We need a hovering autonomous underwater vehicle for our own robotics group at the institute: one unit, which our people will build, run and keep changing. It will inspect harbour walls and moorings in sea water down to 150 m. It has to hold still beside a wall and move ahead, sideways and vertically, turn, and pitch its nose. I'd like 0.8 m/s ahead and 3 hours on a normal survey. Our chargers are for 29.6 V packs. Allow 800 W for everything running together, and IP68. It must look ahead and down with its own light, and carry a scanning sonar, an acoustic modem, a radio link for the surface and our depth sensor, which has a G1/4 thread. Leave 1.4 kg, weighed in water, for sensors we'll add later.

Ready to launch it can't exceed 60 kg, 2 m in length or 600 mm in width, because of the boat's hatch. The main lifting point must take 600 N, and anything that sticks out must take a 150 N grab. A swimmer must be able to stop all thrust by hand while the computers stay up. It must be safe with 0.7 bar of trapped gas inside. We'll be at the batteries often, so getting to them shouldn't mean unbolting a thruster.

Keep material and bought parts under 35,000 euros; sonar, modem and gyro come from another budget. We're a small machine shop with some outside help. Our lathe can't take large round work longer than 400 mm, and there is no money for moulds for a single vehicle.

The designer's answer:

### What 150 m asks
At 150 m the sea presses with 1025 × 9.81 × 150 = 1.5 MPa. That sizes the hull, windows and shaft seals. Trapped gas pushes the other way: 0.7 bar on a 227 mm bore is 2,830 N trying to part each joint. The other cases are peak thrust, the 600 N lift and the 150 N grab.

### Two short hulls with a gap between them
One long hull is the obvious layout. At 1.2 m it would still resist collapse, but thrusters near the mass centre would need tunnels through it, each with two more seals. I split it instead: a rear hull for batteries and drives, a front hull for computers and camera, and an open frame of four 25.4 mm square struts between them. The sway and heave thrusters sit in the gap, and most wet connectors face into it.

The hulls are 234.95 mm aluminium 6061 tube with a 5.5 mm wall. The longer is 499 mm, and collapses at about 0.92 × 69,000 × (5.5/114.7)^2.5 / (499/114.7) = 7.3 MPa, nearly five times the load. Acrylic of the same size, about 3,000 MPa stiff, would collapse near 0.3 MPa. Titanium would work, but the price aim rules it out. Hard anodising and three zinc anodes protect the aluminium.

The rear tube is too long for our lathe, so its ends are machined standing on the mill and its seal bores honed. The front tube, at 269 mm, is turned. The bow ends in an acrylic dome of 100 mm radius with a wall of 8.7 mm: 1.5 × 100 / (2 × 8.7) = 8.6 MPa. Forming it from sheet would take a former, a mould for a single vehicle, and a dome blown free thins most at its crown. So it is turned from a cast block 100 mm thick, then annealed and polished; the model's notes still say formed sheet and must be changed.

### Opening a hull without touching the thrusters
Each end plug carries two O-rings. Stern cap and bow are screwed to their tubes. The joints we open often, at the bulkheads, have three toggle latches each. Trapped gas loads a latch with 2,830 / 3 = 943 N, against a rating of 1,300 N. Radial screws would be cheaper, but slower and hard on the threads.

The latches sit on a closed ring, bonded and pinned to the tube. A split clamp would squeeze the thin mouth onto a plug with 0.05 mm play a side. Two jack screws in the ring push the tube off its O-rings. Trays and batteries hang from the bulkheads, so the tube slides away and leaves them wired. The stern cap's leads unplug just inside the tube's mouth.

### Six thrusters, five motions
Two surge thrusters drive ahead. Sway and heave have one each near the middle, and yaw and pitch one each behind the stern, about 0.8 m from the mass centre, where 29 N gives over 20 N m. Roll rights itself, as the weight sits low. The sway thruster's 78 mm bore ends 8 mm aft of the starboard surge duct, so its jet misses it.

I estimate that a 76 mm propeller takes 0.2 N m at 3,200 rpm for 29 N, and gives 52 N at peak current. The motor is rated at 0.2 N m, so it drives directly, with no gearbox. A flooded motor would save the seals but put magnets and windings in salt water. I keep it dry behind two PTFE lip seals on a chromed land. At depth the outer seal drags with about 0.02 N m, leaving some 26 N.

Two 698 bearings carry the shaft. A wave spring preloads them with 70 N, more than the 52 N of reverse thrust. Going ahead at depth, the front one carries 70 + 52 + 75 N of sea pressure on the shaft, about 200 N.

Pods and caps are turned aluminium. Ducts and propellers are sintered PA12, which needs no mould.

### Brackets from stock
Sway, yaw, pitch and heave mounts are 12.7 mm flat bar, sawn and drilled. Milled brackets would do no more: the longest post sees 52 × 166 / (12.7 × 25.4² / 6) = 6.3 MPa, or about 7 at its root holes. The surge pods hang on 7.94 mm bent sheet with two arms 111 mm apart, joined by a bar, so a grab at the duct reaches the strut mostly as a couple; only the outer end of the arm that holds the pod is twisted. Ribs of 11.1 mm rod guard the stern thrusters, and three acetal guards reach past the dome.

### Floating level
The hulls and dome enclose π × 0.1175² × 0.945 m + 1.8 litres, about 43 litres. Foam and the outside parts bring the displacement to an estimated 52.6 kg of sea water, and the vehicle to 52.2 kg. Eight steel weights slide in slots under the frame. They weigh 0.221 litres × 6.95 = 1.5 kg in water, and come off as sensors go on.

### Power and the stop
Two packs give 2 × 29.6 × 12.5 = 740 Wh. Six motors at 4 A and 3.5 A for the electronics would draw 27.5 A, or 814 W, so the control computer must limit the motors' power. Each motor rail has its own fuse and transistor. A swimmer pulls a magnet off a changeover reed switch. One contact shuts off the bridges and the other opens the motor rails, while the computers run on.

### Looking and listening
The bow camera tilts 45° each way about the dome's centre. Its 0.19 kg, even 30 mm off the axis, needs 0.06 N m; the servo is rated at 0.65. A second camera looks down from its own pot. Sonar, modem, lamps, computers, connectors, latches and valves are bought.

### Cables, assembly and service
Wet cables are tied to struts and ribs, clear of the ducts. The stern's leads carry their slack round the cage.

Build the thrusters first. Mount heave and sway in the frame, join the bulkheads with it, and fit the rest of the midsection. Add the trays, slide the tubes over them, close stern and bow, then fit floats, rail and stern gear. A vacuum test comes before every launch. To open a hull, vent it, free the latches, unplug the rear hull's bonding wire, take the rail's screw out of the ring and turn the jack screws.

### Check against the brief
- **One unit, our shop:** met. No part needs a mould, as the dome, 212 mm across and 90 mm tall, is turned; the view through its polished wall is to be tested with the camera. The only large round part over 400 mm goes on the mill, or to outside help if 499 mm won't stand under the spindle.
- **150 m, IP68:** 7.3 MPa collapse of the longer tube against 1.5 MPa; flat ends and camera window still to be worked out, seals and hulls to be pressure tested.
- **Motions:** all provided; control to be tested.
- **0.8 m/s:** to be tested. Drag is about ½ × 1025 × 0.8² × 0.8 × 0.08 m² = 21 N, against 52 N of standing thrust at depth.
- **3 hours:** allows 247 W on average with the packs run flat, less whatever reserve we set. Electronics take up to 104 W, leaving 143 W for thrust; to be tested on a real survey.
- **29.6 V:** met, as both packs are 29.6 V.
- **800 W:** not met yet, as the limit in the control computer is still to be written. Without it, all six motors and the electronics would pass 800 W by 14 W at their ratings, and by far more at the motors' peak of 7 A: (42 + 3.5) × 29.6 = 1,347 W. The computer must multiply the currents that the drivers report by their voltage, which is 33.6 V with full packs, and hold the motors to 696 W together, less the error of those readings, as 696 + 104 = 800 W. That is 2% below their rated power. Three at peak would take 3 × 7 × 33.6 = 706 W, so no more than two can run at peak on full packs. The limit is to be tested before more than two thrusters run together.
- **60 kg:** estimated 52 kg; to be weighed.
- **2 m by 600 mm:** met. Under 1.8 m with the cable loops, and about 490 mm with the free leads.
- **Cameras, light, sonar, modem, radio, G1/4 sensor:** all fitted. The lamps point ahead and 18° down, so the light under the downward camera isn't shown: their beam's width has to be worked out, and a lamp aimed down added if it falls short.
- **1.4 kg of sensors:** not shown yet. The weights free 1.5 kg in sea water, but the vehicle floats by only 0.4 kg, the difference of two estimates. It must be weighed in water, and given more foam if it is heavy. Sensors must hang where the weights were; elsewhere they upset the trim.
- **600 N lift:** 21 MPa shear in the eye's M5 bolt; rail joint to be proof-loaded.
- **150 N grab:** about 10 MPa in a lamp arm and 38 MPa in a cage rib; surge straps, guards and all joints to be tested. The mast misses it: at its tip, 150 N puts 150 × 148 / (π × 7.6³ / 32) = 515 MPa into the polyurethane where it narrows, far too much. It needs a stronger mast and foot.
- **0.7 bar inside:** within the latches' rating, and relief valves open there; to be proof tested.
- **Thrust stop:** provided; to be tested in water.
- **Battery access:** met; every thruster stays bolted on.
- **35,000 euros:** not costed; the parts list must be priced before we order. Aluminium hulls, sawn brackets and our own thrusters serve it.

Some weak spots stay open. Fresh water takes about 1.3 kg of lift, nearly the whole sensor allowance. The shaft seals wear and cost thrust at depth. Some blind holes leave little metal, 1.25 mm in the thruster's nose cap, and must not be drilled deeper. The vehicle stands on two feet only 36 mm wide, so ashore it needs chocks. It could still tip onto someone, and a foot goes with each tube we draw off, so it must get a deck cradle that also holds the frame. The cradle's width has to be worked out for the boat's roll.

### Narrow feet
Standing safely ashore is still missed. The model that follows has no cradle yet, and that holds up its release: nobody should handle the vehicle without one.

design.py (build123d, millimetres) builds the pieces and their assembly, and ends with product, the parts list, where each made piece names the folder of its shop programs. Part 1 of 4:

FILE: design.py
"""Hovering autonomous underwater vehicle: two pressure hulls, an open midsection and six ducted thrusters.

x runs from the stern face to the bow, y to port, z up. Heights count from the hulls' axis, which lies AXIS_Z above the floor.
Clock angles run from the top toward starboard.
"""

from collections import defaultdict
from contextlib import contextmanager
from math import acos, atan2, cos, degrees, hypot, radians, sin, sqrt, tan
from typing import NamedTuple

from build123d import *


# ---------------------------------------------------------------- sizes: hulls
AXIS_Z = 152
HULL_R = 234.95 / 2  # 9 1/4 inch tube
TUBE_WALL = 5.5
STERN_FLANGE = 6
MID_AFT, MID_FORE = 535, 920  # the bulkheads' wet faces
BULKHEAD_FLANGE = 30
BOW_SEAM, BOW_FACE = 1219, 1330
REAR_TUBE_L = MID_AFT - BULKHEAD_FLANGE - STERN_FLANGE
FRONT_TUBE_L = BOW_SEAM - MID_FORE - BULKHEAD_FLANGE
BOW_L = BOW_FACE - BOW_SEAM
EDGE = 0.5  # broken edges
MOUTH_R, MOUTH_L = 229 / 2, 22  # the wider mouth lets the O-rings pass the screw holes
SEAL_R, SEAL_L = 227 / 2, 47  # H8 seal bore, honed; it takes 1.5 a side from the raw tube
LEAD_IN = 30  # degrees
SPIGOT_L, SPIGOT_PLAY = 45, 0.05  # f7, play a side
CORD, GROOVE_R, GROOVE_W, GROOVES_AT = 3.5, 221.5 / 2, 4.8, (26, 34.5)  # rings of 215 are stretched 3 % and squeezed 20 %
WEB, STERN_WEB, SKIRT_R, COLLAR_BORE_R, COLLAR_TO = 20, 18, 214 / 2, 198 / 2, 16  # the stern cap has a collar for its screws
HULL_SCREW_AT, HULL_SCREW_CLOCKS = 11, range(30, 360, 60)  # stern cap and bow are screwed to their tubes; the bulkheads are latched
PRY_W, PRY_DEEP, PRY_CLOCKS = 19.05, 2.5, (60, 180, 300)  # notches for a lever in the screwed ends
BOW_BORE_R, BOW_SEAT_R, BOW_LIP = 188 / 2, 181 / 2, 12  # the lip lies under the whole wall of the dome
DOME_X, DOME_R, DOME_WALL = 1320, 100, 8.7  # the wall that 15 mm sheet thins to
DOME_FLANGE_R, DOME_FLANGE_T, DOME_GROOVE_R = 106, 6, 194 / 2
DOME_BEND_R, DOME_STOCK, DOME_FILLET = 10, 2.5, 1.524  # the seat is faced 2.5 into the formed bend
RETAINER_T, RETAINER_SCREW_R, RETAINER_SCREWS = 11, 111.5, 12
PORT_D, PORT_PITCH = 12.7, 1.27  # 1/2-20 UNF
GAUGE_D, GAUGE_PITCH = 13.157, 1.337  # G1/4
# Ports as (y, z), 40 apart or more, which leaves 18 for fingers between the locking sleeves
STERN_PORTS = {"tether": (-41, -59), "yaw": (0, -62), "charge": (41, -59), "hydrophone": (-21, -20), "service": (21, -20), "pitch": (62, -24)}
REAR_PORTS = {"starboard": (-88, 20), "data": (-48, 22), "power": (48, 22), "sway": (88, 20), "kill": (-58, -18), "port": (58, -18), "heave": (-38, -82), "lamps": (38, -82)}
FRONT_PORTS = {"sonar": (-84, 8), "data": (-42, 22), "power": (42, 22), "antenna": (84, 8), "modem": (-24, 74), "camera": (24, 74)}
STERN_VALVES, REAR_VALVES, FRONT_VALVES = {"Vacuum port": (-62, -24)}, {"Relief valve": (0, -94)}, {"Vacuum port": (-36, -80), "Relief valve": (36, -80)}
POWER_KEY_AT, GAUGE_AT = (-70, 16), (0, 34)
REAR_ANODE_AT, FRONT_ANODE_AT, STERN_ANODE_AT, ANODE_T = (97, -16), (0, -94), (-37, 5), 10  # anodes and valves lie where a key reaches them on the whole vehicle

# ---------------------------------------------------------------- sizes: frame
STRUT, STRUT_Y, STRUT_Z = 25.4, 77, 57
STRUT_L = MID_FORE - MID_AFT
STRUT_OUT, STRUT_IN, STRUT_TOP = STRUT_Y + STRUT / 2, STRUT_Y - STRUT / 2, STRUT_Z + STRUT / 2
FORK_W, FORK_L, FORK_R = 16, 45, 5.5  # the cross bolt draws each forked end onto its lug
LUG_T, LUG_L, LUG_FLOOR, LUG_BOLT_AT = FORK_W - 0.1, 41.5, 10, 30  # both flats are milled in one set-up, to 0.02
LUG_SEAT_L, LUG_SEAT_R, LUG_SEAT_DEEP = 33, 3.5, 1.5  # a pocket as wide as the fork places and clocks each lug on its bulkhead
RING_W, RING_T = 28, 10
RING_XS = (MID_AFT - BULKHEAD_FLANGE - RING_W / 2, MID_FORE + BULKHEAD_FLANGE + RING_W / 2)
RING_BOND = 0.15  # the closed ring is bonded on the tube with epoxy, so it stiffens the mouth and doesn't squeeze it
RING_FOOT, RING_ARCH, RING_ARCH_H, RING_BOSS, RING_FILLET = 36, 16, 22, 14, 7.5
RING_PIN_CLOCKS = (80, 200, 320)
JACK_CLOCKS, JACK_L, JACK_GAP = (115, 295), 40, 0.5  # two jack screws in each ring push the tube off its O-rings, against screw heads on the bulkhead; a nylon patch keeps them parked
LATCH_CLOCKS, LATCH_HOLES, LATCH_SHEET, KEEPER_AT, KEEPER_R, KEEPER_LIP = (12, 132, 252), 12, 1.5, 18, 7, 1.2
LATCH_PIVOT, BAIL_PIVOT, BAIL_WIRE, BAIL_HALF_W = (9, 5.6), (0, 4.2), 3, 10  # as (x, z) on the ring; shut, the bail's pivot lies 11 degrees past dead centre
LATCH_TAIL, LATCH_DECK, CATCH_PIVOT, CATCH_BITE, CATCH_SWING = -29, 8.2, (-21, 3.8), 1.4, 25  # a sprung safety catch hooks over the lever's tail
BAIL_ADJUST, BAIL_STRETCH = 3, 0.04  # nuts on the bail's legs take up 3 each way, and are set to 250 N, which stretches it so much
RAIL, RAIL_FROM, RAIL_TO, RAIL_TIE_XS = 20, 158, 1115, (210, 362)
RAIL_SLOT, RAIL_LIP, RAIL_DEEP, RAIL_POCKET, RAIL_BORE = 5, 1.8, 6.3, 11.6, 4.2  # 20 series profile, slot 5
FAIRING_L, FAIRING_H, FAIRING_TONGUE = 88, 32, 4  # under the rail, in the heave thruster's jet
FLOAT_T, FLOAT_HALF_W, FLOAT_EDGE_Z, FLOAT_NOSE_DROP = 26, 104, 62, 20
RAIL_Z = HULL_R + FLOAT_T  # the rail's underside
REAR_FLOAT_X, REAR_NOSE_L, SLICE_L, FLOAT_BLOCK_L, FLOAT_GAP = 56, 170, 37, 101, 2
FRONT_FLOAT_X, FRONT_NOSE_L = 1010, 136
BRIDGE_X, BRIDGE_W, BRIDGE_SLOPE, BRIDGE_FLANK, BRIDGE_T, BRIDGE_BOLTS = 770, 50.8, 34, 125, 18, 36
EYE_XS, EYE_T, EYE_R, EYE_RISE, EYE_LEG = (454, BRIDGE_X), 19.05, 21, 22, 8.5
PAD_W, PAD_T, PAD_SHIFT = 57, 14, 7  # the two pads on the bridge's flanks
KILL_X, KILL_L, KILL_SCREW_X, KILL_SCREWS = 760, 128, 18, 26
KEY_L, KEY_W, KEY_DEEP, KEY_R, KEY_PLAY, KEY_POLES = 20, 24, 5, 3, 0.3, 13
REED_D, REED_L, REED_DEEP, REED_Z = 6, 40, 68, 4.5
TRIM_FLOAT_X, TRIM_FLOAT_L, TRIM_FLOAT_T = 743, 162, 25
GUARD_X, GUARD_L, GUARD_H, GUARD_T, GUARD_CLOCKS = 1186, 280, 26, 15, (0, 120, 240)
GUARD_HOLE, GUARD_PITCH, GUARD_ROWS = 5, 24, (10.5, 19)
GUARD_FOOT_L, GUARD_FOOT_T, GUARD_SCREW_XS, GUARD_SINK = 156, 3.04, (42, 102, 150), 5.5  # the bands clamp a steel foot, and the guard is screwed onto it
BAND_XS, BAND_W, BAND_T, BAND_BOLT_CLOCK = (1204, 1313), 22, 0.8, -48
PLATE_T, BRACKET_T = 4.76, 7.94  # aluminium sheet: plates held at both ends, and brackets that stand out
MODEM_X, MODEM_D, MODEM_H, MODEM_PLATE_W, MODEM_HOLES = 654, 44, 45, 32, 16
SONAR_X, SONAR_D, SONAR_BASE_H, SONAR_HEAD_H, SONAR_EARS, SONAR_EAR_T = 1018, 56, 14, 22, 68, 3
MAST_L, MAST_LEAN, MAST_RAKE, MAST_FOOT_D, MAST_AT, MAST_RISE, FOOT_T = 200, 17, 4, 12, 18, 6, 11
LAMP_X, LAMP_Y, LAMP_Z, LAMP_PITCH, LAMP_NECK_D, LAMP_HEAD_D = 568, 213, -100, 18, 17, 40
ARM_W, ARM_H, ARM_BOLT_X, COLLAR_D, COLLAR_EAR_AT, COLLAR_EAR_T, COLLAR_SLIT = 22, 16, 595, 28, 18, 15, 6  # the lamp's cable passes the slit
SLEEVE_D, SLEEVE_BORE = 10, 5.3  # steel sleeves carry the frame bolts' load through the nylon feet
BALLAST_X, BALLAST_L, BALLAST_W, BALLAST_BOLTS, BALLAST_BAR = 716, 168, 100, 148, 20
WEIGHT_X, WEIGHT_W, WEIGHT_L, WEIGHT_T, WEIGHT_HOLES, WEIGHTS = 716, 42, 120, 6.35, 70, 8
STACK_BOLT_D, STACK_BOLT_L, STACK_BOLT_HEAD, STACK_BOLT_HEAD_H, STACK_BOLT_NECK = 8, 70, 20, 4.5, 5  # DIN 603; it hangs from the plate, threaded up to its neck
TRIM_ALONG, TRIM_ACROSS = 124, 30  # the slots in plate and weights, in which the stack slides
POT_X, POT_R, POT_H, POT_FLANGE_H, POT_BODY_R, POT_BORE_R, POT_ROOF = 845, 37.5, 60, 18, 27, 22, 14  # downward camera
WINDOW_D, WINDOW_T, POT_SCREW_R, POT_GROOVE_R, POT_PLATE_W, POT_BOLTS = 57, 8, 33, 23.5, 36, 20
BOARD_CAMERA, BOARD_CAMERA_H, BOARD_CAMERA_HOLES = 30, 17, 23

# ---------------------------------------------------------------- sizes: thruster, z from the duct's exit to the nose
DUCT_R, DUCT_L, DUCT_BORE_R = 44, 46, 39
POD_R, POD_END, NOSE_END, NOSE_ROUND = 21.5, 127, 153, 3
TAIL_R, HUB_L, HUB_LIP, HUB_LIP_R, HUB_SCREW_R, VANE_T = 14, 10, 2, 7.5, 17.75, 4
PROP_R, PROP_PITCH, PROP_FROM, PROP_TO, PROP_HUB_R, BLADES = 38, 55, 15, 32, 11, 3
SHAFT_R, SHAFT_FROM, SHAFT_STEP, PIN_Z, PIN_D, PIN_L = 4, 4, 18, 29.5, 3, 14
PROP_SEAT_R, LAND_FROM, LAND_RAMP, JOURNAL_FROM = 3.5, 35, 2, 50  # the pin's hole lies on a smaller step, which the seals' lips pass untouched
BEARING_R, BEARING_W, REAR_BEARING_Z, FRONT_BEARING_Z = 9.5, 6, 51, 103  # 698
BEARING_SEAT_R, JOURNAL_R = BEARING_R + 0.005, SHAFT_R + 0.002  # H7 and k5
SEAL_LAND_R = SHAFT_R - 0.035  # hard chrome brings it to 7.98, which the bearing clears
WAVE_R, WAVE_BORE_R, WAVE_GAP = 9.3, 7, 3  # it preloads both bearings with 70 N, more than the 52 N of reverse thrust
SHAFT_SEAL_OD, SHAFT_SEAL_W, SHAFT_SEALS, PASSAGE_R = 18, 5, 2, 7  # one seal behind the other, with grease between them
STATOR_R, STATOR_BORE_R, STATOR_Z, STACK, WINDING_L, WINDING_R = 19, 10.5, 64, 36, 5, 17
ROTOR_BORE_R, ROTOR_OVER, AIR_GAP, COLLAR_R, BOND = 5, 2, 0.4, 5.5, 0.025
SHIELD_FROM, SHIELD_TO, SHIELD_HUB_R, SHIELD_SKIRT_R, LEAD_R, LEAD_D = 107, 111, 11, 17.5, 14.2, 5  # the end shield keeps the motor's leads off the shaft
SLACK_R, SLACK_TO, PLUG_ROOM_R, PLUG_ROOM_TO = 16, 118.5, 9, 130  # room in the nose cap for the leads' slack and for their plug
SMALL_CORD, NOSE_GROOVE_R, SMALL_GROOVE_W, NOSE_GROOVE_Z, NOSE_SCREW_Z = 2, 17.5, 2.7, 113.5, 122  # a ring of 34 is stretched 3 %
POD_MOUTH_R, POD_MOUTH_Z, POD_RAMP = 19.55, 119.5, 1.5  # the wider mouth lets the O-ring pass the screw holes
PENETRATOR_D, PENETRATOR_PITCH, PENETRATOR_L, PENETRATOR_RING, PENETRATOR_CORD, PENETRATOR_GROOVE = 10, 1.5, 15, 11, 1.5, 1.15  # M10, for cable of 6
MOUNT_Z, MOUNT_PITCH, MOUNT_FLAT = 140, 12, 19.5
SURGE_X, STRAP_W, STRAP_DROP, STRAP_BEND_R, STRAP_ANGLE, STRAP_REACH = 731, 25, 26, 8, 40, 98
STRAP_SPAN, STRAP_BAR_FROM, STRAP_BAR_TO = 111, 43, 57  # a second arm, and the bar that joins the two
HEAVE_X, HEAVE_TOP, SWAY_X = 586, 94, 684  # the sway jet passes aft of the starboard duct
YAW_X, YAW_Y, YAW_Z, PITCH_X, PITCH_Z = -108, -80, -5, -200, -90  # inside the stern bundle
POST_W, POST_T, POST_END, ROOT_PITCH, BEAM_H = 25.4, 12.7, 12, 14, 38.1
STERN_BLOCK_T, STERN_BLOCK_SINK, STERN_BLOCK_SINK_D, WASHER_T = 34, 9, 12.7, 1.6
STERN_BLOCK = [(-55, 50), (-40, 68), (45, 68), (76, 32), (76, 8), (-15, 8)]
STERN_BLOCK_SCREWS = ((-28, 48), (48, 44))
CAGE_R, CAGE_RING_W, RIB_D, RIB_BEND_R, CAGE_HUB, CAGE_HUB_T = 96, 22, 11.112, 30, 32, 12.7
RIB_RUNS = ((25, 20), (50, -30), (90, -22), (70, -58))  # a straight, then a bend outward (+) or inward (-)
RIB_CLOCKS = (45, 135, 225, 315)

# ---------------------------------------------------------------- sizes: inside the hulls
TRAY_T, TRAY_TOP, TRAY_GAP = 3.04, -22, 24
TRAY_Z = TRAY_TOP - TRAY_T
REAR_TRAY_END, REAR_TRAY_W, FRONT_TRAY_END, FRONT_TRAY_W, TRAY_CORNER = 40, 186, 1248, 162, 4
TRAY_WINDOWS, TRAY_WINDOW_W = ((56, 132), (150, 262)), 104  # the fan's air reaches the packs through them
GIRDER_T, GIRDER_H, GIRDER_Y, GIRDER_FOOT, GIRDER_FILLET = 9, 19, 88, 14, 3.5
GIRDER_SCREW_ZS, GIRDER_SCREW_XS = (-34, 5), range(48, 490, 87)
FRONT_GIRDER_Y, FRONT_GIRDER_END, FRONT_GIRDER_SCREW_XS, GIRDER_NOTCH = 46, 1180, (976, 1055, 1171), 11  # under the front tray, clear of the units' sockets
GROMMET_X, GROMMET_Y, GROMMET_HOLE, GROMMET_BORE, GROMMET_D, GROMMET_FLANGE = 178, 74, 12, 8, 16, 2  # the packs' leads pass the tray in rubber
GROMMET_PANEL, GROMMET_SEAT_D = 1.5, 18  # the tray is spot-faced to the grommets' groove
PACK_L, PACK_W, PACK_H, PACK_Z, PACK_R, PACK_XS = 170, 120, 55, -62.5, 6, (167, 360)
PACK_PLAY, PACK_RIM = 2, 8  # 3 mm foam, squeezed by a third, takes up the packs' tolerance and swelling
CRADLE_T, CRADLE_POCKET, DISC_T, DISC_R, DISC_BOTTOM, DISC_SCREW_Y, DISC_XS = 15, 10, 10, 111.3, -106, 75, (1012, 1142)
CRADLE_HOLE_D, CRADLE_HOLE_AT = 20, (78, -55)  # for air and fingers
HORN_Y, HORN_TOP, HORN_RELIEF, DISC_CHAMFER = 94, 50, 5.5, 2  # horns above the tube's middle keep the trays down when the vehicle rolls over
BOW_WEIGHT_W, BOW_WEIGHT_H, BOW_WEIGHT_Z, BOW_WEIGHT_HOLES = 50.8, 15.875, -82, 32
PROBE_L, PROBE_W, PROBE_T, PROBE_Z, BOW_PROBE_X = 30, 10, 3, -100, 1298
LOOM_D, LOOM_Z, LOOM_FROM, LOOM_PLUG_D, LOOM_PLUG_FROM, LOOM_PLUG_TO = 15, 99, 170, 21, 400, 450
LOOP_X, LOOP_Z, LOOP_R, LOOP_PITCH = 72, 68, 26, 12  # one turn of slack in each of the stern cap's leads
STANDOFF_D, STANDOFF_L, BOARD_T = 4.2, 12, 1.6  # self-clinching standoffs
BOARD_Z = TRAY_Z + STANDOFF_L
DRIVER_L, DRIVER_W, DRIVER_XS, DRIVER_Y, BOARD_MARGIN = 72, 64, (300, 376, 452), 38, 4
DRIVER_JACKS = {"supply": (-22, 20), "motor": (2, 23)}
POWER_L, POWER_W, POWER_X = 120, 128, 200
POWER_JACKS = {"pack 1": (-46, -44), "pack 2": (-46, 44), "charge": (-50, -20), "computer": (-50, 18), "stop": (-6, -26), "leak": (-14, -55), "link": (16, 54), "lamps": (44, 55),
               "key": (20, 38),
               **{f"driver {k + 1}": (50, 14 * k - 48) for k in range(6)}}
SPREADER_L, SPREADER_W, SPREADER_T, SPREADER_HOLES = 200, 19.05, 4.76, 76
CHIP_L, CHIP_W, CHIP_H, GAP_PAD_T = 15.9, 11, 3.5, 1  # HSOP-36; the pad under its slug is squeezed to 0.7
UNIT_FOOT, UNIT_EAR, JACK_PITCH, JACK_Z, FIN_H, FAN, FAN_T = 3, 5, 16, 13, 8, 60, 10
# Bought units on the trays: x of the middle, length, width, height
CONTROL_PC, SWITCH, VISION_PC, ATTITUDE_UNIT, GYRO = (89, 90, 110, 44), (1022, 56, 96, 40), (1112, 104, 112, 52), (1194, 54, 54, 22), (1200, 88, 58, 33)
YOKE_X, YOKE_L, YOKE_T, YOKE_IN, YOKE_SERVO_FACE, YOKE_ARM_T, YOKE_SCREW_Y = 1235, 26, 7, 34, 44, 6, 20
CAMERA, CAMERA_BACK, CAMERA_FRONT, CAMERA_SCREW_XS, CHEEK_T, CHEEK_OUT, CRADLE_FLOOR = 29, -52, -10, (-40, -20), 6.5, 32.5, 5
CAMERA_PLUG, CAMERA_PLUG_TOP = 16, 16  # a right-angle plug, which swings 3.6 clear of the yoke
PIVOT_R, PIVOT_W, PIVOT_SEAT = 6.5, 5, 13.03  # bearing 624, bonded in a reamed seat
SERVO_L, SERVO_W, SERVO_EARS, SERVO_EAR_T, SERVO_HOLES, SERVO_UP, SERVO_DOWN, SERVO_AXIS = 40.4, 20, 54.5, 2.5, (49.5, 10), 10, 26.7, 10.1  # standard servo
HORN_FROM, HORN_TO, HORN_W, HORN_REACH, HORN_THREAD = 14.6, 16.6, 8, 19, 9
SOCKET_L, PLUG_FROM, PLUG_L, SLEEVE_THREAD = 20, 9, 41, 15.5

# ---------------------------------------------------------------- holes and frames
PITCH = {3: 0.5, 4: 0.7, 5: 0.8, 6: 1, 8: 1.25}
CLEARANCE = {3: 3.4, 4: 4.5, 5: 5.5, 6: 6.6, 8: 9}
WIDE_WASHER = {3: (3.2, 9, 0.8), 4: (4.3, 12, 1), 5: (5.3, 15, 1), 6: (6.4, 18, 1.6)}  # ISO 7093: bore, outside, thickness
X, Y, Z = Vector(1, 0, 0), Vector(0, 1, 0), Vector(0, 0, 1)
BASE = (Align.CENTER, Align.CENTER, Align.MIN)


class Bore(NamedTuple):
    """A drilled hole: depth is that of its full diameter; sink is a countersink's diameter."""

    at: Vector
    along: Vector
    d: float
    depth: float
    tap: float = 0
    tap_depth: float = 0
    pitch: float = 0
    sink: float = 0
    blind: bool = False


def passing(at, along, screw, depth, sunk=False):
    return Bore(Vector(at), Vector(along), CLEARANCE[screw], depth, sink=2.24 * screw + 0.2 if sunk else 0)


def tapped(at, along, screw, length, blind=True):
    pitch = PITCH[screw]
    return Bore(Vector(at), Vector(along), round(screw - pitch, 1), length + 3 * pitch * blind, screw, length, pitch, blind=blind)


def carried(holes, place):
    """The same holes, seen from the frame in which their piece stands at place."""
    turn = Location((0, 0, 0), place.orientation)
    return [h._replace(at=(place * Pos(h.at)).position, along=(turn * Pos(h.along)).position) for h in holes]


def drill(holes):
    """Cuts the holes out of the part that is being built."""
    tools = []
    for h in holes:
        r, wide, start = h.d / 2, max(h.d, h.tap) / 2, -0.3
        mouth = [(h.tap / 2, start), (h.tap / 2, h.tap_depth)] if h.tap else [(r, start)]
        if h.sink:
            mouth = [(h.sink / 2, start), (h.sink / 2, 0), (wide, h.sink / 2 - wide)]
        if h.blind:
            end = [(r, h.tap_depth)] * bool(h.tap) + [(r, h.depth), (0, h.depth + r / tan(radians(59)))]
        else:
            mouth, end = mouth if h.sink else mouth[:1], [(wide, h.depth + 0.3), (0, h.depth + 0.3)]
        outline = Face(Wire.make_polygon([(u, 0, w) for u, w in [(0, start), *mouth, *end]]))
        tools.append(Solid.revolve(outline, 360, Axis.Z).moved(Plane(h.at, z_dir=h.along).location))
    add(tools, mode=Mode.SUBTRACT)


def outline(points, plane=Plane.XZ):
    """A closed outline; a third number makes the way to that point an arc of that radius."""
    start = points[0][:2]
    with BuildSketch(plane) as sketch:
        with BuildLine():
            for a, b in zip(points, points[1:] + [start] * (points[-1][:2] != start)):
                RadiusArc(a[:2], b[:2], b[2]) if len(b) == 3 else Line(a[:2], b)
        make_face()
    return sketch.sketch


def frame(origin, z_dir, x_dir=None):
    return Plane(origin, x_dir=x_dir, z_dir=z_dir).location


def forward(x):
    return frame((x, 0, 0), X, Y)


def aftward(x):
    return frame((x, 0, 0), -X, -Y)


def clock(angle):
    return Vector(0, -sin(radians(angle)), cos(radians(angle)))


def polar(r, angle, z=0):
    return Vector(r * cos(radians(angle)), r * sin(radians(angle)), z)


def radial(r, z, angles):
    return [(polar(r, a, z), -polar(1, a)) for a in angles]


def bent_strip(back, run, thickness, radius, angle, leg, width):
    """Sheet that lies on z = 0 from x = back to run, and there bends up (+) or down (-) into a leg."""
    side = 1 if angle > 0 else -1
    centre = Vector(run, thickness + radius if angle > 0 else -radius)
    out = Vector(sin(radians(abs(angle))), -side * cos(radians(angle)))
    on = Vector(cos(radians(angle)), sin(radians(angle))) * leg
    inner, outer = centre + out * radius, centre + out * (radius + thickness)
    near, far = (thickness, 0) if angle > 0 else (0, thickness)
    flat = lambda v: (v.X, v.Y)
    points = [(back, far), (run, far), (*flat(outer), -side * (radius + thickness)), flat(outer + on), flat(inner + on), flat(inner), (run, near, side * radius), (back, near)]
    return outline(points, Plane.XZ.offset(-width / 2))


# ---------------------------------------------------------------- hulls
STERN_CAP = forward(STERN_FLANGE)
REAR_BULKHEAD = aftward(MID_AFT - BULKHEAD_FLANGE)
FRONT_BULKHEAD = forward(MID_FORE + BULKHEAD_FLANGE)
BOW = aftward(BOW_SEAM)
REAR_WEB, FRONT_WEB = MID_AFT - WEB, MID_FORE + WEB
RAMP = (MOUTH_R - SEAL_R) / tan(radians(LEAD_IN))
LAND_R, PISTON_R = MOUTH_R - SPIGOT_PLAY, SEAL_R - SPIGOT_PLAY
SPIGOT = [(LAND_R, 0), (LAND_R, MOUTH_L - 2), (PISTON_R, MOUTH_L - 2 + RAMP), (PISTON_R, SPIGOT_L - 3), (PISTON_R - 1, SPIGOT_L)]
BORE_R = HULL_R - TUBE_WALL
BORE_RAMP = (SEAL_R - BORE_R) / tan(radians(LEAD_IN))  # leads the cradles into the raw bore
TUBE_MOUTH = [(MOUTH_R + 1, 0), (MOUTH_R, RAMP), (MOUTH_R, MOUTH_L), (SEAL_R, MOUTH_L + RAMP), (SEAL_R, SEAL_L), (BORE_R, SEAL_L + BORE_RAMP)]
SPIGOT_HOLES = [tapped(at, way, 4, 10.2) for at, way in radial(LAND_R, HULL_SCREW_AT, [a + 90 for a in HULL_SCREW_CLOCKS])]
REAR_TUBE, FRONT_TUBE = forward(STERN_FLANGE), aftward(BOW_SEAM)  # each starts at its screwed end
TUBE_SCREW_HOLES = [passing(at, way, 4, HULL_R - MOUTH_R, sunk=True) for at, way in radial(HULL_R, HULL_SCREW_AT, [a + 90 for a in HULL_SCREW_CLOCKS])]
RING_PIN_HOLES = [tapped(at, way, 5, RING_T, blind=False) for at, way in radial(HULL_R + RING_T, 0, [a + 90 for a in RING_PIN_CLOCKS])]


def tube_holes(place, ring_x):
    """Screw holes at one end; at the other, plain holes for the tips of the three screws that pin the clamp ring."""
    return TUBE_SCREW_HOLES + carried([Bore(h.at + h.along * RING_T, h.along, 5.1, HULL_R - MOUTH_R) for h in RING_PIN_HOLES], place.inverse() * forward(ring_x))


REAR_TUBE_HOLES, FRONT_TUBE_HOLES = tube_holes(REAR_TUBE, RING_XS[0]), tube_holes(FRONT_TUBE, RING_XS[1])


def make_tube(length, holes):
    with BuildPart() as tube:
        revolve(outline([(HULL_R, length), (HULL_R, 0), *TUBE_MOUTH, *[(r, length - z) for r, z in reversed(TUBE_MOUTH)]]), Axis.Z)
        with PolarLocations(HULL_R, len(PRY_CLOCKS), PRY_CLOCKS[0] + 90):
            Box(4 * TUBE_WALL, PRY_W, PRY_DEEP, align=BASE, mode=Mode.SUBTRACT)
        drill(holes)
    return tube.part


def make_rear_tube():
    return make_tube(REAR_TUBE_L, REAR_TUBE_HOLES)


def make_front_tube():
    return make_tube(FRONT_TUBE_L, FRONT_TUBE_HOLES)


def cap_outside(flange):
    return [(HULL_R - EDGE, -flange), (HULL_R, EDGE - flange), (HULL_R, 0), *SPIGOT]


SKIRT = [(SKIRT_R + EDGE, SPIGOT_L), (SKIRT_R, SPIGOT_L - EDGE)]
BULKHEAD_INSIDE = [*SKIRT, (SKIRT_R, WEB - BULKHEAD_FLANGE), (0, WEB - BULKHEAD_FLANGE)]
STERN_INSIDE = [*SKIRT, (SKIRT_R, COLLAR_TO), (COLLAR_BORE_R, COLLAR_TO), (COLLAR_BORE_R, STERN_WEB - STERN_FLANGE), (0, STERN_WEB - STERN_FLANGE)]


def groove(root, start, width):
    return outline([(root, start), (root + 10, start), (root + 10, start + width), (root, start + width)])


def ports(x, way, places):
    return [Bore(Vector(x, y, z), way, 11.5, WEB, PORT_D, WEB, PORT_PITCH) for y, z in places]


def lug_holes(x, way):
    return [tapped(Vector(x, y, z) + way * LUG_SEAT_DEEP, way, 6, 11.5) for y in (-STRUT_Y, STRUT_Y) for z in (-STRUT_Z, STRUT_Z)]


def lug_seats():
    with BuildSketch(Plane.XY.offset(-BULKHEAD_FLANGE)) as seats:
        with GridLocations(2 * STRUT_Y, 2 * STRUT_Z, 2, 2):
            RectangleRounded(LUG_SEAT_L, FORK_W, LUG_SEAT_R)
    return seats.sketch


def rim_holes(x, clocks):
    """For the latches' keepers, and for the screws that the jack screws bear on."""
    return [tapped(clock(a) * HULL_R + X * x, -clock(a), 8, 12) for a in clocks]


GIRDER_ROOT_HOLES = [tapped((REAR_WEB, y, z), X, 5, 12.2) for y in (-GIRDER_Y, GIRDER_Y) for z in GIRDER_SCREW_ZS]
FRONT_GIRDER_ROOT_HOLES = [tapped((FRONT_WEB, y, TRAY_TOP + TRAY_Z - z), -X, 5, 12.2) for y in (-FRONT_GIRDER_Y, FRONT_GIRDER_Y) for z in GIRDER_SCREW_ZS]
CAGE_HOLES = [tapped(clock(a - 45) * CAGE_R, X, 5, 9) for a in RIB_CLOCKS]
BLOCK_HOLES = [tapped((0, y, z), X, 6, 11) for y, z in STERN_BLOCK_SCREWS]
REAR_ANODE, FRONT_ANODE, STERN_ANODE = (tapped((x, *at), way, 6, 11.5) for x, at, way in ((MID_AFT, REAR_ANODE_AT, -X), (MID_FORE, FRONT_ANODE_AT, X), (0, STERN_ANODE_AT, X)))
KEEPER_XS = (MID_AFT - BULKHEAD_FLANGE + KEEPER_AT, MID_FORE + BULKHEAD_FLANGE - KEEPER_AT)
STERN_FACE_HOLES = carried(ports(0, X, [*STERN_PORTS.values(), POWER_KEY_AT, *STERN_VALVES.values()]) + CAGE_HOLES + BLOCK_HOLES + [STERN_ANODE], STERN_CAP.inverse())
REAR_FACE_HOLES = carried(ports(MID_AFT, -X, [*REAR_PORTS.values(), *REAR_VALVES.values()]) + lug_holes(MID_AFT, -X) + [REAR_ANODE], REAR_BULKHEAD.inverse())
FRONT_FACE_HOLES = carried(ports(MID_FORE, X, [*FRONT_PORTS.values(), *FRONT_VALVES.values()]) + lug_holes(MID_FORE, X)
                           + [FRONT_ANODE, Bore(Vector(MID_FORE, *GAUGE_AT), X, 11.8, WEB, GAUGE_D, WEB, GAUGE_PITCH)], FRONT_BULKHEAD.inverse())
REAR_JIG_HOLES = carried(rim_holes(KEEPER_XS[0], LATCH_CLOCKS + JACK_CLOCKS) + GIRDER_ROOT_HOLES, REAR_BULKHEAD.inverse())
FRONT_JIG_HOLES = carried(rim_holes(KEEPER_XS[1], LATCH_CLOCKS + JACK_CLOCKS) + FRONT_GIRDER_ROOT_HOLES, FRONT_BULKHEAD.inverse())


def make_cap(flange, inside, holes, seats=None):
    with BuildPart() as cap:
        revolve(outline([(0, -flange), *cap_outside(flange), *inside]), Axis.Z)
        for start in GROOVES_AT:
            revolve(groove(GROOVE_R, start, GROOVE_W), Axis.Z, mode=Mode.SUBTRACT)
        if seats:
            extrude(seats, LUG_SEAT_DEEP, mode=Mode.SUBTRACT)
        drill(holes)
    return cap.part


def make_stern_cap():
    return make_cap(STERN_FLANGE, STERN_INSIDE, STERN_FACE_HOLES + SPIGOT_HOLES)


def make_rear_bulkhead():
    return make_cap(BULKHEAD_FLANGE, BULKHEAD_INSIDE, REAR_FACE_HOLES + REAR_JIG_HOLES, lug_seats())


def make_front_bulkhead():
    return make_cap(BULKHEAD_FLANGE, BULKHEAD_INSIDE, FRONT_FACE_HOLES + FRONT_JIG_HOLES, lug_seats())


FACE_GROOVE_DEEP = SEAL_R - GROOVE_R
DOME_SCREW_HOLES = [tapped(polar(RETAINER_SCREW_R, 360 * (k + 0.5) / RETAINER_SCREWS, -BOW_L), Z, 4, 11) for k in range(RETAINER_SCREWS)]
BOW_INSIDE = [(BOW_BORE_R, SPIGOT_L), (BOW_BORE_R, BOW_LIP - BOW_L), (BOW_SEAT_R, BOW_LIP - BOW_L), (BOW_SEAT_R, -BOW_L)]


def make_bow_section():
    with BuildPart() as bow:
        revolve(outline(cap_outside(BOW_L) + BOW_INSIDE), Axis.Z)
        for start in GROOVES_AT:
            revolve(groove(GROOVE_R, start, GROOVE_W), Axis.Z, mode=Mode.SUBTRACT)
        with BuildSketch(Plane.XY.offset(-BOW_L)):
            Circle(DOME_GROOVE_R + GROOVE_W)
            Circle(DOME_GROOVE_R, mode=Mode.SUBTRACT)
        extrude(amount=FACE_GROOVE_DEEP, mode=Mode.SUBTRACT)
        drill(SPIGOT_HOLES + DOME_SCREW_HOLES)
    return bow.part


DOME_SEAT = BOW_FACE - DOME_X  # from the centre of curvature
DOME_NECK_Z = DOME_SEAT + 10  # under this the flange and the neck are milled
DOME_NECK_R = sqrt(DOME_R**2 - DOME_NECK_Z**2)
DOME_INNER_R = DOME_R - DOME_WALL
DOME_BEND_Z = DOME_SEAT - DOME_STOCK + DOME_BEND_R  # the centre of the bend from wall to flange
DOME_BEND_AT = Vector(sqrt((DOME_INNER_R + DOME_BEND_R) ** 2 - DOME_BEND_Z**2), DOME_BEND_Z)
DOME_WALL_FOOT = DOME_BEND_AT.normalized() * DOME_INNER_R
DOME_MOUTH_R = DOME_BEND_AT.X - sqrt(DOME_BEND_R**2 - (DOME_BEND_R - DOME_STOCK) ** 2)  # the flat seat begins here, 3.8 inside the O-ring's groove


def make_dome():
    shoulder = DOME_SEAT + DOME_FLANGE_T
    with BuildPart() as dome:
        revolve(outline([(DOME_MOUTH_R, DOME_SEAT), (DOME_FLANGE_R, DOME_SEAT), (DOME_FLANGE_R, shoulder), (DOME_NECK_R + DOME_FILLET, shoulder),
                         (DOME_NECK_R, shoulder + DOME_FILLET, DOME_FILLET), (DOME_NECK_R, DOME_NECK_Z), (0, DOME_R, -DOME_R), (0, DOME_INNER_R),
                         (DOME_WALL_FOOT.X, DOME_WALL_FOOT.Y, DOME_INNER_R), (DOME_MOUTH_R, DOME_SEAT, -DOME_BEND_R)]), Axis.Z)
    return dome.part


RETAINER_OUTSIDE = [(HULL_R, 0), (HULL_R, RETAINER_T - 1), (HULL_R - 1, RETAINER_T)]
RETAINER_INSIDE = [(DOME_R, RETAINER_T), (DOME_R, DOME_FLANGE_T), (DOME_FLANGE_R + 0.2, DOME_FLANGE_T), (DOME_FLANGE_R + 0.2, 0)]
RETAINER_HOLES = [passing((h.at.X, h.at.Y, RETAINER_T), -Z, 4, RETAINER_T) for h in DOME_SCREW_HOLES]
RETAINER_SINK, SINK_D = 4.2, 7.6  # counterbores for M4 heads


def make_dome_retainer():
    with BuildPart() as retainer:
        revolve(outline(RETAINER_OUTSIDE + RETAINER_INSIDE), Axis.Z)
        drill(RETAINER_HOLES)
        with Locations(*[h.at for h in RETAINER_HOLES]):
            Hole(SINK_D / 2, RETAINER_SINK)
    return retainer.part


# ---------------------------------------------------------------- thruster
TAIL_Z = DUCT_L - HUB_L
POD_BORE_R = STATOR_R + BOND
POD_OUTSIDE = [(TAIL_R - EDGE, TAIL_Z), (TAIL_R, TAIL_Z + EDGE), (TAIL_R, DUCT_L), (POD_R, DUCT_L), (POD_R, POD_END)]
WAVE_Z = REAR_BEARING_Z - WAVE_GAP
POD_INSIDE = [(POD_MOUTH_R + 0.3, POD_END), (POD_MOUTH_R, POD_END - 0.8), (POD_MOUTH_R, POD_MOUTH_Z), (POD_BORE_R, POD_MOUTH_Z - POD_RAMP), (POD_BORE_R, STATOR_Z),
              (WINDING_R + 0.8, STATOR_Z), (WINDING_R + 0.8, REAR_BEARING_Z + BEARING_W), (BEARING_R + 0.3, REAR_BEARING_Z + BEARING_W),
              (BEARING_SEAT_R, REAR_BEARING_Z + BEARING_W - 0.3), (BEARING_SEAT_R, WAVE_Z), (PASSAGE_R, WAVE_Z)]
SEAL_FLOOR = TAIL_Z + SHAFT_SEALS * SHAFT_SEAL_W + 0.3
SEAL_SEAT = [(SHAFT_SEAL_OD / 2 + 0.3, TAIL_Z), (SHAFT_SEAL_OD / 2, TAIL_Z + 0.8), (SHAFT_SEAL_OD / 2, SEAL_FLOOR), (PASSAGE_R, SEAL_FLOOR)]
NOSE_SCREW_ANGLES = (30, 150, 270)
POD_RADIAL_HOLES = [passing(at, way, 3, POD_R - POD_MOUTH_R, sunk=True) for at, way in radial(POD_R, NOSE_SCREW_Z, NOSE_SCREW_ANGLES)]
HUB_HOLES = [tapped(polar(HUB_SCREW_R, a, DUCT_L), Z, 3, 6) for a in (0, 120, 240)]


def make_pod():
    with BuildPart() as pod:
        revolve(outline(POD_OUTSIDE + POD_INSIDE + SEAL_SEAT[::-1]), Axis.Z)
        drill(POD_RADIAL_HOLES + HUB_HOLES)
    return pod.part


NOSE_SPIGOT_R, NOSE_LAND_R = STATOR_R - 0.01, POD_MOUTH_R - SPIGOT_PLAY
SHIELD_SKIRT_Z, SHIELD_SEAT_Z = STATOR_Z + STACK + 0.2, FRONT_BEARING_Z + BEARING_W
SHIELD_OUTSIDE = [(NOSE_SPIGOT_R - EDGE, SHIELD_SKIRT_Z), (NOSE_SPIGOT_R, SHIELD_SKIRT_Z + EDGE), (NOSE_SPIGOT_R, SHIELD_TO)]
SHIELD_CHANNEL = [(SHIELD_SKIRT_R, SHIELD_SKIRT_Z), (SHIELD_SKIRT_R, SHIELD_FROM), (SHIELD_HUB_R, SHIELD_FROM), (SHIELD_HUB_R, FRONT_BEARING_Z)]  # takes the end winding
SHIELD_SEAT = [(BEARING_R + 0.3, FRONT_BEARING_Z), (BEARING_SEAT_R, FRONT_BEARING_Z + 0.3), (BEARING_SEAT_R, SHIELD_SEAT_Z), (PASSAGE_R, SHIELD_SEAT_Z), (PASSAGE_R, SHIELD_SEAT_Z + 1),
               (0, SHIELD_SEAT_Z + 1)]
SHIELD_HOLES = [Bore(Vector(0, y, SHIELD_TO), -Z, LEAD_D, SHIELD_TO - SHIELD_FROM) for y in (-LEAD_R, LEAD_R)]  # one for the phases, one for the Hall sensors


def make_end_shield():
    with BuildPart() as shield:
        revolve(outline([*SHIELD_OUTSIDE[::-1], *SHIELD_CHANNEL, *SHIELD_SEAT, (0, SHIELD_TO)]), Axis.Z)
        drill(SHIELD_HOLES)
    return shield.part


def penetrator_hole(z, depth):
    return Bore(Vector(0, 0, z), -Z, PENETRATOR_D - PENETRATOR_PITCH, depth, PENETRATOR_D, depth, PENETRATOR_PITCH)


NOSE_OUTSIDE = [(NOSE_SPIGOT_R - EDGE, SHIELD_TO), (NOSE_SPIGOT_R, SHIELD_TO + EDGE), (NOSE_SPIGOT_R, POD_MOUTH_Z + 0.3 - POD_RAMP), (NOSE_LAND_R, POD_MOUTH_Z + 0.3),
                (NOSE_LAND_R, POD_END), (POD_R, POD_END), (POD_R, NOSE_END - NOSE_ROUND), (POD_R - NOSE_ROUND, NOSE_END, -NOSE_ROUND)]
NOSE_INSIDE = [(SLACK_R + EDGE, SHIELD_TO), (SLACK_R, SHIELD_TO + EDGE), (SLACK_R, SLACK_TO), (PLUG_ROOM_R + EDGE, SLACK_TO), (PLUG_ROOM_R, SLACK_TO + EDGE), (PLUG_ROOM_R, PLUG_ROOM_TO),
               (0, PLUG_ROOM_TO)]
MOUNT_HOLES = [tapped((MOUNT_FLAT, 0, MOUNT_Z + s * MOUNT_PITCH / 2), -X, 4, 9.5) for s in (-1, 1)]
NOSE_RADIAL_HOLES = [tapped(at, way, 3, 7) for at, way in radial(NOSE_LAND_R, NOSE_SCREW_Z, NOSE_SCREW_ANGLES)]
LEAD_HOLE = penetrator_hole(NOSE_END, NOSE_END - PLUG_ROOM_TO)


def make_nose_cap():
    with BuildPart() as cap:
        revolve(outline([*NOSE_OUTSIDE, (0, NOSE_END), *NOSE_INSIDE[::-1]]), Axis.Z)
        revolve(groove(NOSE_GROOVE_R, NOSE_GROOVE_Z, SMALL_GROOVE_W), Axis.Z, mode=Mode.SUBTRACT)
        with Locations((MOUNT_FLAT + 5, 0, POD_END)):
            Box(10, 2 * POD_R, NOSE_END - POD_END, align=BASE, mode=Mode.SUBTRACT)  # the mounting flat
        drill(MOUNT_HOLES + NOSE_RADIAL_HOLES + [LEAD_HOLE])
    return cap.part


ROTOR_Z, SHAFT_END, SHAFT_THREAD = STATOR_Z - ROTOR_OVER, FRONT_BEARING_Z + BEARING_W, 6
ROTOR_SEAT_R = ROTOR_BORE_R - 0.015
SHAFT_TAIL = [(SHAFT_THREAD / 2 - 0.7, SHAFT_FROM), (SHAFT_THREAD / 2, SHAFT_FROM + 0.7), (SHAFT_THREAD / 2, SHAFT_STEP), (PROP_SEAT_R, SHAFT_STEP + 0.5),
              (PROP_SEAT_R, LAND_FROM - LAND_RAMP), (SEAL_LAND_R, LAND_FROM), (SEAL_LAND_R, JOURNAL_FROM), (JOURNAL_R, JOURNAL_FROM), (JOURNAL_R, REAR_BEARING_Z + BEARING_W),
              (COLLAR_R, REAR_BEARING_Z + BEARING_W), (COLLAR_R, ROTOR_Z)]
SHAFT_HEAD = [(SHAFT_R - 0.3, SHAFT_END), (JOURNAL_R, SHAFT_END - 0.3), (JOURNAL_R, FRONT_BEARING_Z), (ROTOR_SEAT_R - 0.3, FRONT_BEARING_Z), (ROTOR_SEAT_R, FRONT_BEARING_Z - 0.3),
              (ROTOR_SEAT_R, ROTOR_Z)]
PIN_HOLE = Bore(Vector(PROP_SEAT_R, 0, PIN_Z), -X, PIN_D + 0.02, 2 * PROP_SEAT_R)  # the pin slides out for a new seal; the propeller shuts it in


def make_propeller_shaft():
    with BuildPart() as shaft:
        revolve(outline([(0, SHAFT_FROM), *SHAFT_TAIL, *SHAFT_HEAD[::-1], (0, SHAFT_END)]), Axis.Z)
        drill([PIN_HOLE])
    return shaft.part


def make_duct():
    section = [(DUCT_BORE_R, 0), (DUCT_R - 1.5, 0), (DUCT_R, 12), (DUCT_R, DUCT_L - 1.2), (DUCT_R - 2.4, DUCT_L - 1.2, -1.25), (DUCT_BORE_R, DUCT_L - 12)]
    with BuildPart() as duct:
        revolve(outline(section), Axis.Z)
        with BuildSketch(Plane.XY.offset(DUCT_L)):
            Circle(POD_R)
        extrude(amount=-HUB_L - HUB_LIP)
        with BuildSketch(Plane.YZ):
            with Locations((0, TAIL_Z + HUB_L / 2 - 0.5)):
                SlotOverall(HUB_L - 2, VANE_T, rotation=90)
        vane = extrude(amount=DUCT_R - 1.5, mode=Mode.PRIVATE)
        with PolarLocations(0, 4, 45):
            add(vane)
        with Locations((0, 0, DUCT_L)):
            Hole(TAIL_R + 0.2, HUB_L + 0.3)
            Hole(HUB_LIP_R)  # the lip keeps the shaft seals in their seat
        drill([passing(h.at, -Z, 3, HUB_L + HUB_LIP) for h in HUB_HOLES])
    return duct.part


BLADE = ((9, 15, 4.4), (18, 21, 3.6), (28, 28, 2.6), (PROP_R + 1, 30, 1.8))  # radius, chord, thickness


def make_propeller():
    middle = (PROP_FROM + PROP_TO) / 2 - 0.5
    with BuildPart() as blade:
        for r, chord, thickness in BLADE:
            with BuildSketch(Plane((r, 0, middle), x_dir=Y, z_dir=X)):
                Ellipse(chord / 2, thickness / 2, rotation=degrees(atan2(PROP_PITCH, 6.283 * r)))
        loft()
        Cylinder(PROP_R, DUCT_L, align=BASE, mode=Mode.INTERSECT)
    with BuildPart() as propeller:
        revolve(outline([(0, PROP_FROM), (PROP_HUB_R - 1, PROP_FROM), (PROP_HUB_R, PROP_FROM + 1), (PROP_HUB_R, PROP_TO), (0, PROP_TO)]), Axis.Z)
        with PolarLocations(0, BLADES, 30):
            add(blade.part)
        Hole(PROP_SEAT_R + 0.15)
        with Locations((0, 0, PIN_Z - PIN_D / 2)):
            Box(PIN_L + 1, PIN_D + 0.3, 10, align=BASE, mode=Mode.SUBTRACT)  # takes the cross pin
    return propeller.part


STRAP_BACK, STRAP_LEG = -STRUT / 2, STRAP_REACH + POST_END
STRAP_ALONG, STRAP_FACE = Vector(cos(radians(STRAP_ANGLE)), 0, sin(radians(STRAP_ANGLE))), Vector(-sin(radians(STRAP_ANGLE)), 0, cos(radians(STRAP_ANGLE)))
STRAP_SEAT = Vector(STRAP_DROP, 0, BRACKET_T + STRAP_BEND_R) - STRAP_FACE * STRAP_BEND_R + STRAP_ALONG * STRAP_REACH
STRAP_HOLES = [passing((s * MOUNT_PITCH / 2, y, BRACKET_T), -Z, 4, BRACKET_T) for y in (0, -STRAP_SPAN) for s in (-1, 1)]
STRAP_POD_HOLES = [passing(STRAP_SEAT + Y * s * MOUNT_PITCH / 2, -STRAP_FACE, 4, BRACKET_T) for s in (-1, 1)]


def make_surge_strap():
    """The starboard one: two arms hang from the strut, and the forward arm carries the pod."""
    leg = Plane(STRAP_SEAT - STRAP_ALONG * STRAP_REACH, x_dir=STRAP_ALONG, z_dir=STRAP_FACE)
    with BuildPart() as strap:
        for y, length in ((0, STRAP_LEG), (-STRAP_SPAN, STRAP_BAR_TO)):
            extrude(Pos(0, y, 0) * bent_strip(STRAP_BACK, STRAP_DROP, BRACKET_T, STRAP_BEND_R, STRAP_ANGLE, length, STRAP_W), STRAP_W, dir=-Y)
        with BuildSketch(leg):
            with Locations(((STRAP_BAR_FROM + STRAP_BAR_TO) / 2, -STRAP_SPAN / 2)):
                Rectangle(STRAP_BAR_TO - STRAP_BAR_FROM, STRAP_SPAN)
        extrude(amount=-BRACKET_T)
        drill(STRAP_HOLES + STRAP_POD_HOLES)
    return strap.part


def make_port_surge_strap():
    with BuildPart() as strap:
        add(mirror(make_surge_strap(), Plane.XZ, mode=Mode.PRIVATE))
    return strap.part


def strap_holes(side):
    return [h._replace(at=Vector(h.at.X, -side * h.at.Y, h.at.Z)) for h in STRAP_HOLES]

SWAY_REACH, YAW_REACH, PITCH_REACH = STRUT_Z - STRUT / 2, -STERN_BLOCK_T - YAW_X, -STERN_BLOCK_T - PITCH_X
POST_ROOT_HOLES = [tapped((s * ROOT_PITCH / 2, 0, 0), Z, 4, 11) for s in (-1, 1)]


def post_holes(reach):
    return POST_ROOT_HOLES + [passing((s * MOUNT_PITCH / 2, POST_T / 2, reach), -Y, 4, POST_T) for s in (-1, 1)]


def make_post(reach):
    with BuildPart() as post:
        Box(POST_W, POST_T, reach + POST_END, align=BASE)
        drill(post_holes(reach))
    return post.part


def make_sway_post():
    return make_post(SWAY_REACH)


def make_yaw_post():
    return make_post(YAW_REACH)


def make_pitch_post():
    return make_post(PITCH_REACH)


BEAM_X, BEAM_Z = HEAVE_X + MOUNT_FLAT + POST_T / 2, HEAVE_TOP - POD_END - EDGE - BEAM_H / 2
BEAM_END_HOLES = [tapped((0, side * STRUT_IN, -STRUT_Z - BEAM_Z + s * MOUNT_PITCH / 2), -Y * side, 4, 11) for side in (-1, 1) for s in (-1, 1)]
BEAM_POD_HOLES = [passing((POST_T / 2, 0, HEAVE_TOP - h.at.Z - BEAM_Z), -X, 4, POST_T) for h in MOUNT_HOLES]


def make_heave_beam():
    with BuildPart() as beam:
        Box(POST_T, 2 * STRUT_IN, BEAM_H)
        drill(BEAM_END_HOLES + BEAM_POD_HOLES)
    return beam.part


def strap_place(side):
    return frame((SURGE_X + MOUNT_Z, side * STRUT_OUT, STRUT_Z), Y * side, -Z)


def surge_place(side):
    seat = carried([Bore(STRAP_SEAT + STRAP_FACE * MOUNT_FLAT, -STRAP_FACE, 0, 0)], strap_place(side))[0]
    return frame(seat.at - X * MOUNT_Z, X, seat.along)


THRUSTERS = {"starboard": surge_place(-1), "port": surge_place(1), "heave": frame((HEAVE_X, 0, HEAVE_TOP), -Z, X), "sway": frame((SWAY_X, STRUT_Y - MOUNT_Z, 0), Y, X),
             "yaw": frame((YAW_X, YAW_Y, YAW_Z), Y, Z), "pitch": frame((PITCH_X, 0, PITCH_Z), Z, Y)}
POST_AT = MOUNT_FLAT + POST_T / 2
SWAY_POST = frame((SWAY_X + POST_AT, STRUT_Y, SWAY_REACH), -Z, Y)
YAW_POST = frame((-STERN_BLOCK_T, YAW_Y + MOUNT_Z, YAW_Z + POST_AT), -X, Y)
PITCH_POST = frame((-STERN_BLOCK_T, POST_AT, PITCH_Z + MOUNT_Z), -X, Z)

# ---------------------------------------------------------------- stern
BLOCK = forward(-STERN_BLOCK_T)
BLOCK_POST_HOLES = [passing((h.at.Y, h.at.Z, STERN_BLOCK_T), -Z, 4, STERN_BLOCK_T) for post in (YAW_POST, PITCH_POST) for h in carried(POST_ROOT_HOLES, post)]
BLOCK_CAP_HOLES = [passing((y, z, STERN_BLOCK_T), -Z, 6, STERN_BLOCK_T) for y, z in STERN_BLOCK_SCREWS]


def make_stern_block():
    with BuildPart() as block:
        extrude(outline(STERN_BLOCK, Plane.XY), STERN_BLOCK_T, dir=Z)
        fillet(block.edges().filter_by(Axis.Z), 5)
        drill(BLOCK_POST_HOLES + BLOCK_CAP_HOLES)
        with Locations(*[h.at for h in BLOCK_POST_HOLES]):
            Hole(STERN_BLOCK_SINK_D / 2, STERN_BLOCK_SINK)
    return block.part


def make_cage_ring():
    with BuildPart() as ring:
        with BuildSketch():
            Circle(CAGE_R + CAGE_RING_W / 2)
            Circle(CAGE_R - CAGE_RING_W / 2, mode=Mode.SUBTRACT)
            with PolarLocations(CAGE_R, len(RIB_CLOCKS)):
                Circle(CLEARANCE[5] / 2, mode=Mode.SUBTRACT)
            with PolarLocations(CAGE_R, len(RIB_CLOCKS), RIB_CLOCKS[0]):
                Circle(RIB_D / 2 + 0.2, mode=Mode.SUBTRACT)
        extrude(amount=PLATE_T)
    return ring.part


def rib_path():
    """The rib's centre line: x aft from its root, y outward. Its last straight runs in to the hub."""
    with BuildLine() as path:
        at, way = Vector(0, 0), Vector(1, 0)
        for run, angle in RIB_RUNS:
            bend = JernArc(Line(at, at + way * run) @ 1, way, RIB_BEND_R, angle)
            at, way = bend @ 1, bend % 1
        Line(at, (at.X, CAGE_HUB / 2 - CAGE_R))
    return path.wire()


RIB_ROOT = 0.5  # the rib stops short of the ring's far face


def make_cage_rib():
    with BuildPart() as rib:
        with BuildSketch(Plane.YZ):
            Circle(RIB_D / 2)
        sweep(path=rib_path())
    return rib.part


def make_cage_hub():
    with BuildPart() as hub:
        with BuildSketch():
            RectangleRounded(CAGE_HUB, CAGE_HUB, 4)
            Circle(4.5, mode=Mode.SUBTRACT)  # for the tether's strain line
        extrude(amount=CAGE_HUB_T)
    return hub.part


# ---------------------------------------------------------------- midsection
LUG_SINK_D, LUG_LEAD_IN = 11, 1
LUG_HOLE = passing((0, 0, LUG_L), -Z, 6, LUG_L)
LUG_CROSS_HOLE = passing((0, LUG_T / 2, LUG_SEAT_DEEP + LUG_BOLT_AT), -Y, 5, LUG_T)


def make_strut_lug():
    with BuildPart() as lug:
        Box(STRUT, LUG_T, LUG_L, align=BASE)
        chamfer(lug.edges().group_by(Axis.Z)[-1], LUG_LEAD_IN)
        drill([LUG_HOLE, LUG_CROSS_HOLE])
        with Locations(LUG_HOLE.at):
            Hole(LUG_SINK_D / 2, LUG_L - LUG_FLOOR)
    return lug.part


def pair(middle, pitch):
    return middle - pitch / 2, middle + pitch / 2


def strut_holes(upright, across):
    """Holes as (x, offset, screw) for a strut that starts at the rear bulkhead."""
    return ([passing((x - MID_AFT, y, STRUT / 2), -Z, screw, STRUT) for x, y, screw in upright]
            + [passing((x - MID_AFT, STRUT / 2, z), -Y, screw, STRUT) for x, z, screw in across])


LUG_BOLT_XS = (MID_AFT + LUG_BOLT_AT, MID_FORE - LUG_BOLT_AT)
UPPER_STRUT_HOLES = strut_holes([(x, 0, 5) for x in (*LUG_BOLT_XS, *pair(BRIDGE_X, BRIDGE_BOLTS))] + [(x, 0, 4) for x in pair(MODEM_X, MODEM_HOLES)]
                                + [(SWAY_X + POST_AT, y, 4) for y in pair(0, ROOT_PITCH)], [(SURGE_X + MOUNT_Z + h.at.Y, h.at.X, 4) for h in STRAP_HOLES])
LOWER_STRUT_HOLES = strut_holes([(x, 0, 5) for x in (*LUG_BOLT_XS, ARM_BOLT_X, *pair(BALLAST_X, BALLAST_BOLTS), *pair(POT_X, POT_BOLTS))], [(BEAM_X, z, 4) for z in pair(0, MOUNT_PITCH)])


def fork_slots():
    with BuildSketch(Plane.XZ) as slots:
        with Locations((0, 0), (STRUT_L, 0)):
            RectangleRounded(2 * FORK_L, FORK_W, FORK_R)
    return slots.sketch


def make_strut(holes):
    with BuildPart() as strut:
        with BuildSketch(Plane.YZ):
            Rectangle(STRUT, STRUT)
        extrude(amount=STRUT_L)
        extrude(fork_slots(), STRUT, both=True, mode=Mode.SUBTRACT)
        drill(holes)
    return strut.part


def make_upper_strut():
    return make_strut(UPPER_STRUT_HOLES)


def make_lower_strut():
    return make_strut(LOWER_STRUT_HOLES)


def flank(side, x):
    """A frame on one of the bridge's flanks, z standing out of it."""
    normal = clock(-side * BRIDGE_SLOPE)
    return frame(X * x + normal * BRIDGE_FLANK + clock(-side * (BRIDGE_SLOPE + 90)) * PAD_SHIFT, normal, X)


BRIDGE = forward(BRIDGE_X - BRIDGE_W / 2)
KILL_BLOCK = flank(-1, KILL_X)
KILL_HOLES = [passing((KILL_SCREW_X, y, PAD_T), -Z, 4, PAD_T) for y in pair(0, KILL_SCREWS)]
BRIDGE_FOOT_HOLES = [tapped((x, y, STRUT_TOP), Z, 5, 11) for x in pair(BRIDGE_X, BRIDGE_BOLTS) for y in (-STRUT_Y, STRUT_Y)]
BRIDGE_HOLES = carried(BRIDGE_FOOT_HOLES + [tapped((x, 0, RAIL_Z), -Z, 5, 18, blind=False) for x in pair(BRIDGE_X, BRIDGE_BOLTS)]
                       + carried([tapped(h.at - Z * PAD_T, -Z, 4, 8) for h in KILL_HOLES], KILL_BLOCK), BRIDGE.inverse())


def make_bridge():
    s, c = sin(radians(BRIDGE_SLOPE)), cos(radians(BRIDGE_SLOPE))
    foot_in, inner = STRUT_IN - 2, BRIDGE_FLANK - BRIDGE_T
    half = [((BRIDGE_FLANK - RAIL_Z * c) / s, RAIL_Z), (STRUT_OUT, (BRIDGE_FLANK - STRUT_OUT * s) / c), (STRUT_OUT, STRUT_TOP), (foot_in, STRUT_TOP), (foot_in, (inner - foot_in * s) / c)]
    with BuildPart() as bridge:
        with BuildSketch() as section:
            add(outline([*half, (0, inner / c), *[(-y, z) for y, z in reversed(half)]], Plane.XY))
            fillet([v for v in section.vertices() if abs(v.X) < foot_in + 1 and STRUT_TOP + 1 < v.Y < RAIL_Z - 1], 12)
        extrude(amount=BRIDGE_W, dir=Z)
        drill(BRIDGE_HOLES)
    return bridge.part


REED_HOLE = Bore(Vector(-KILL_L / 2, 0, REED_Z), X, REED_D + 0.1, REED_DEEP, blind=True)
REED_SCREW_HOLE = tapped((REED_DEEP - REED_L + 8 - KILL_L / 2, 0, PAD_T), -Z, 3, PAD_T, blind=False)
# Two screws of magnetic stainless lie beside the reed; the magnet clings to their heads with about 8 N
POLE_HOLES = [tapped((0, y, PAD_T - KEY_DEEP), -Z, 4, PAD_T - KEY_DEEP, blind=False)._replace(sink=2.24 * 4) for y in pair(0, KEY_POLES)]
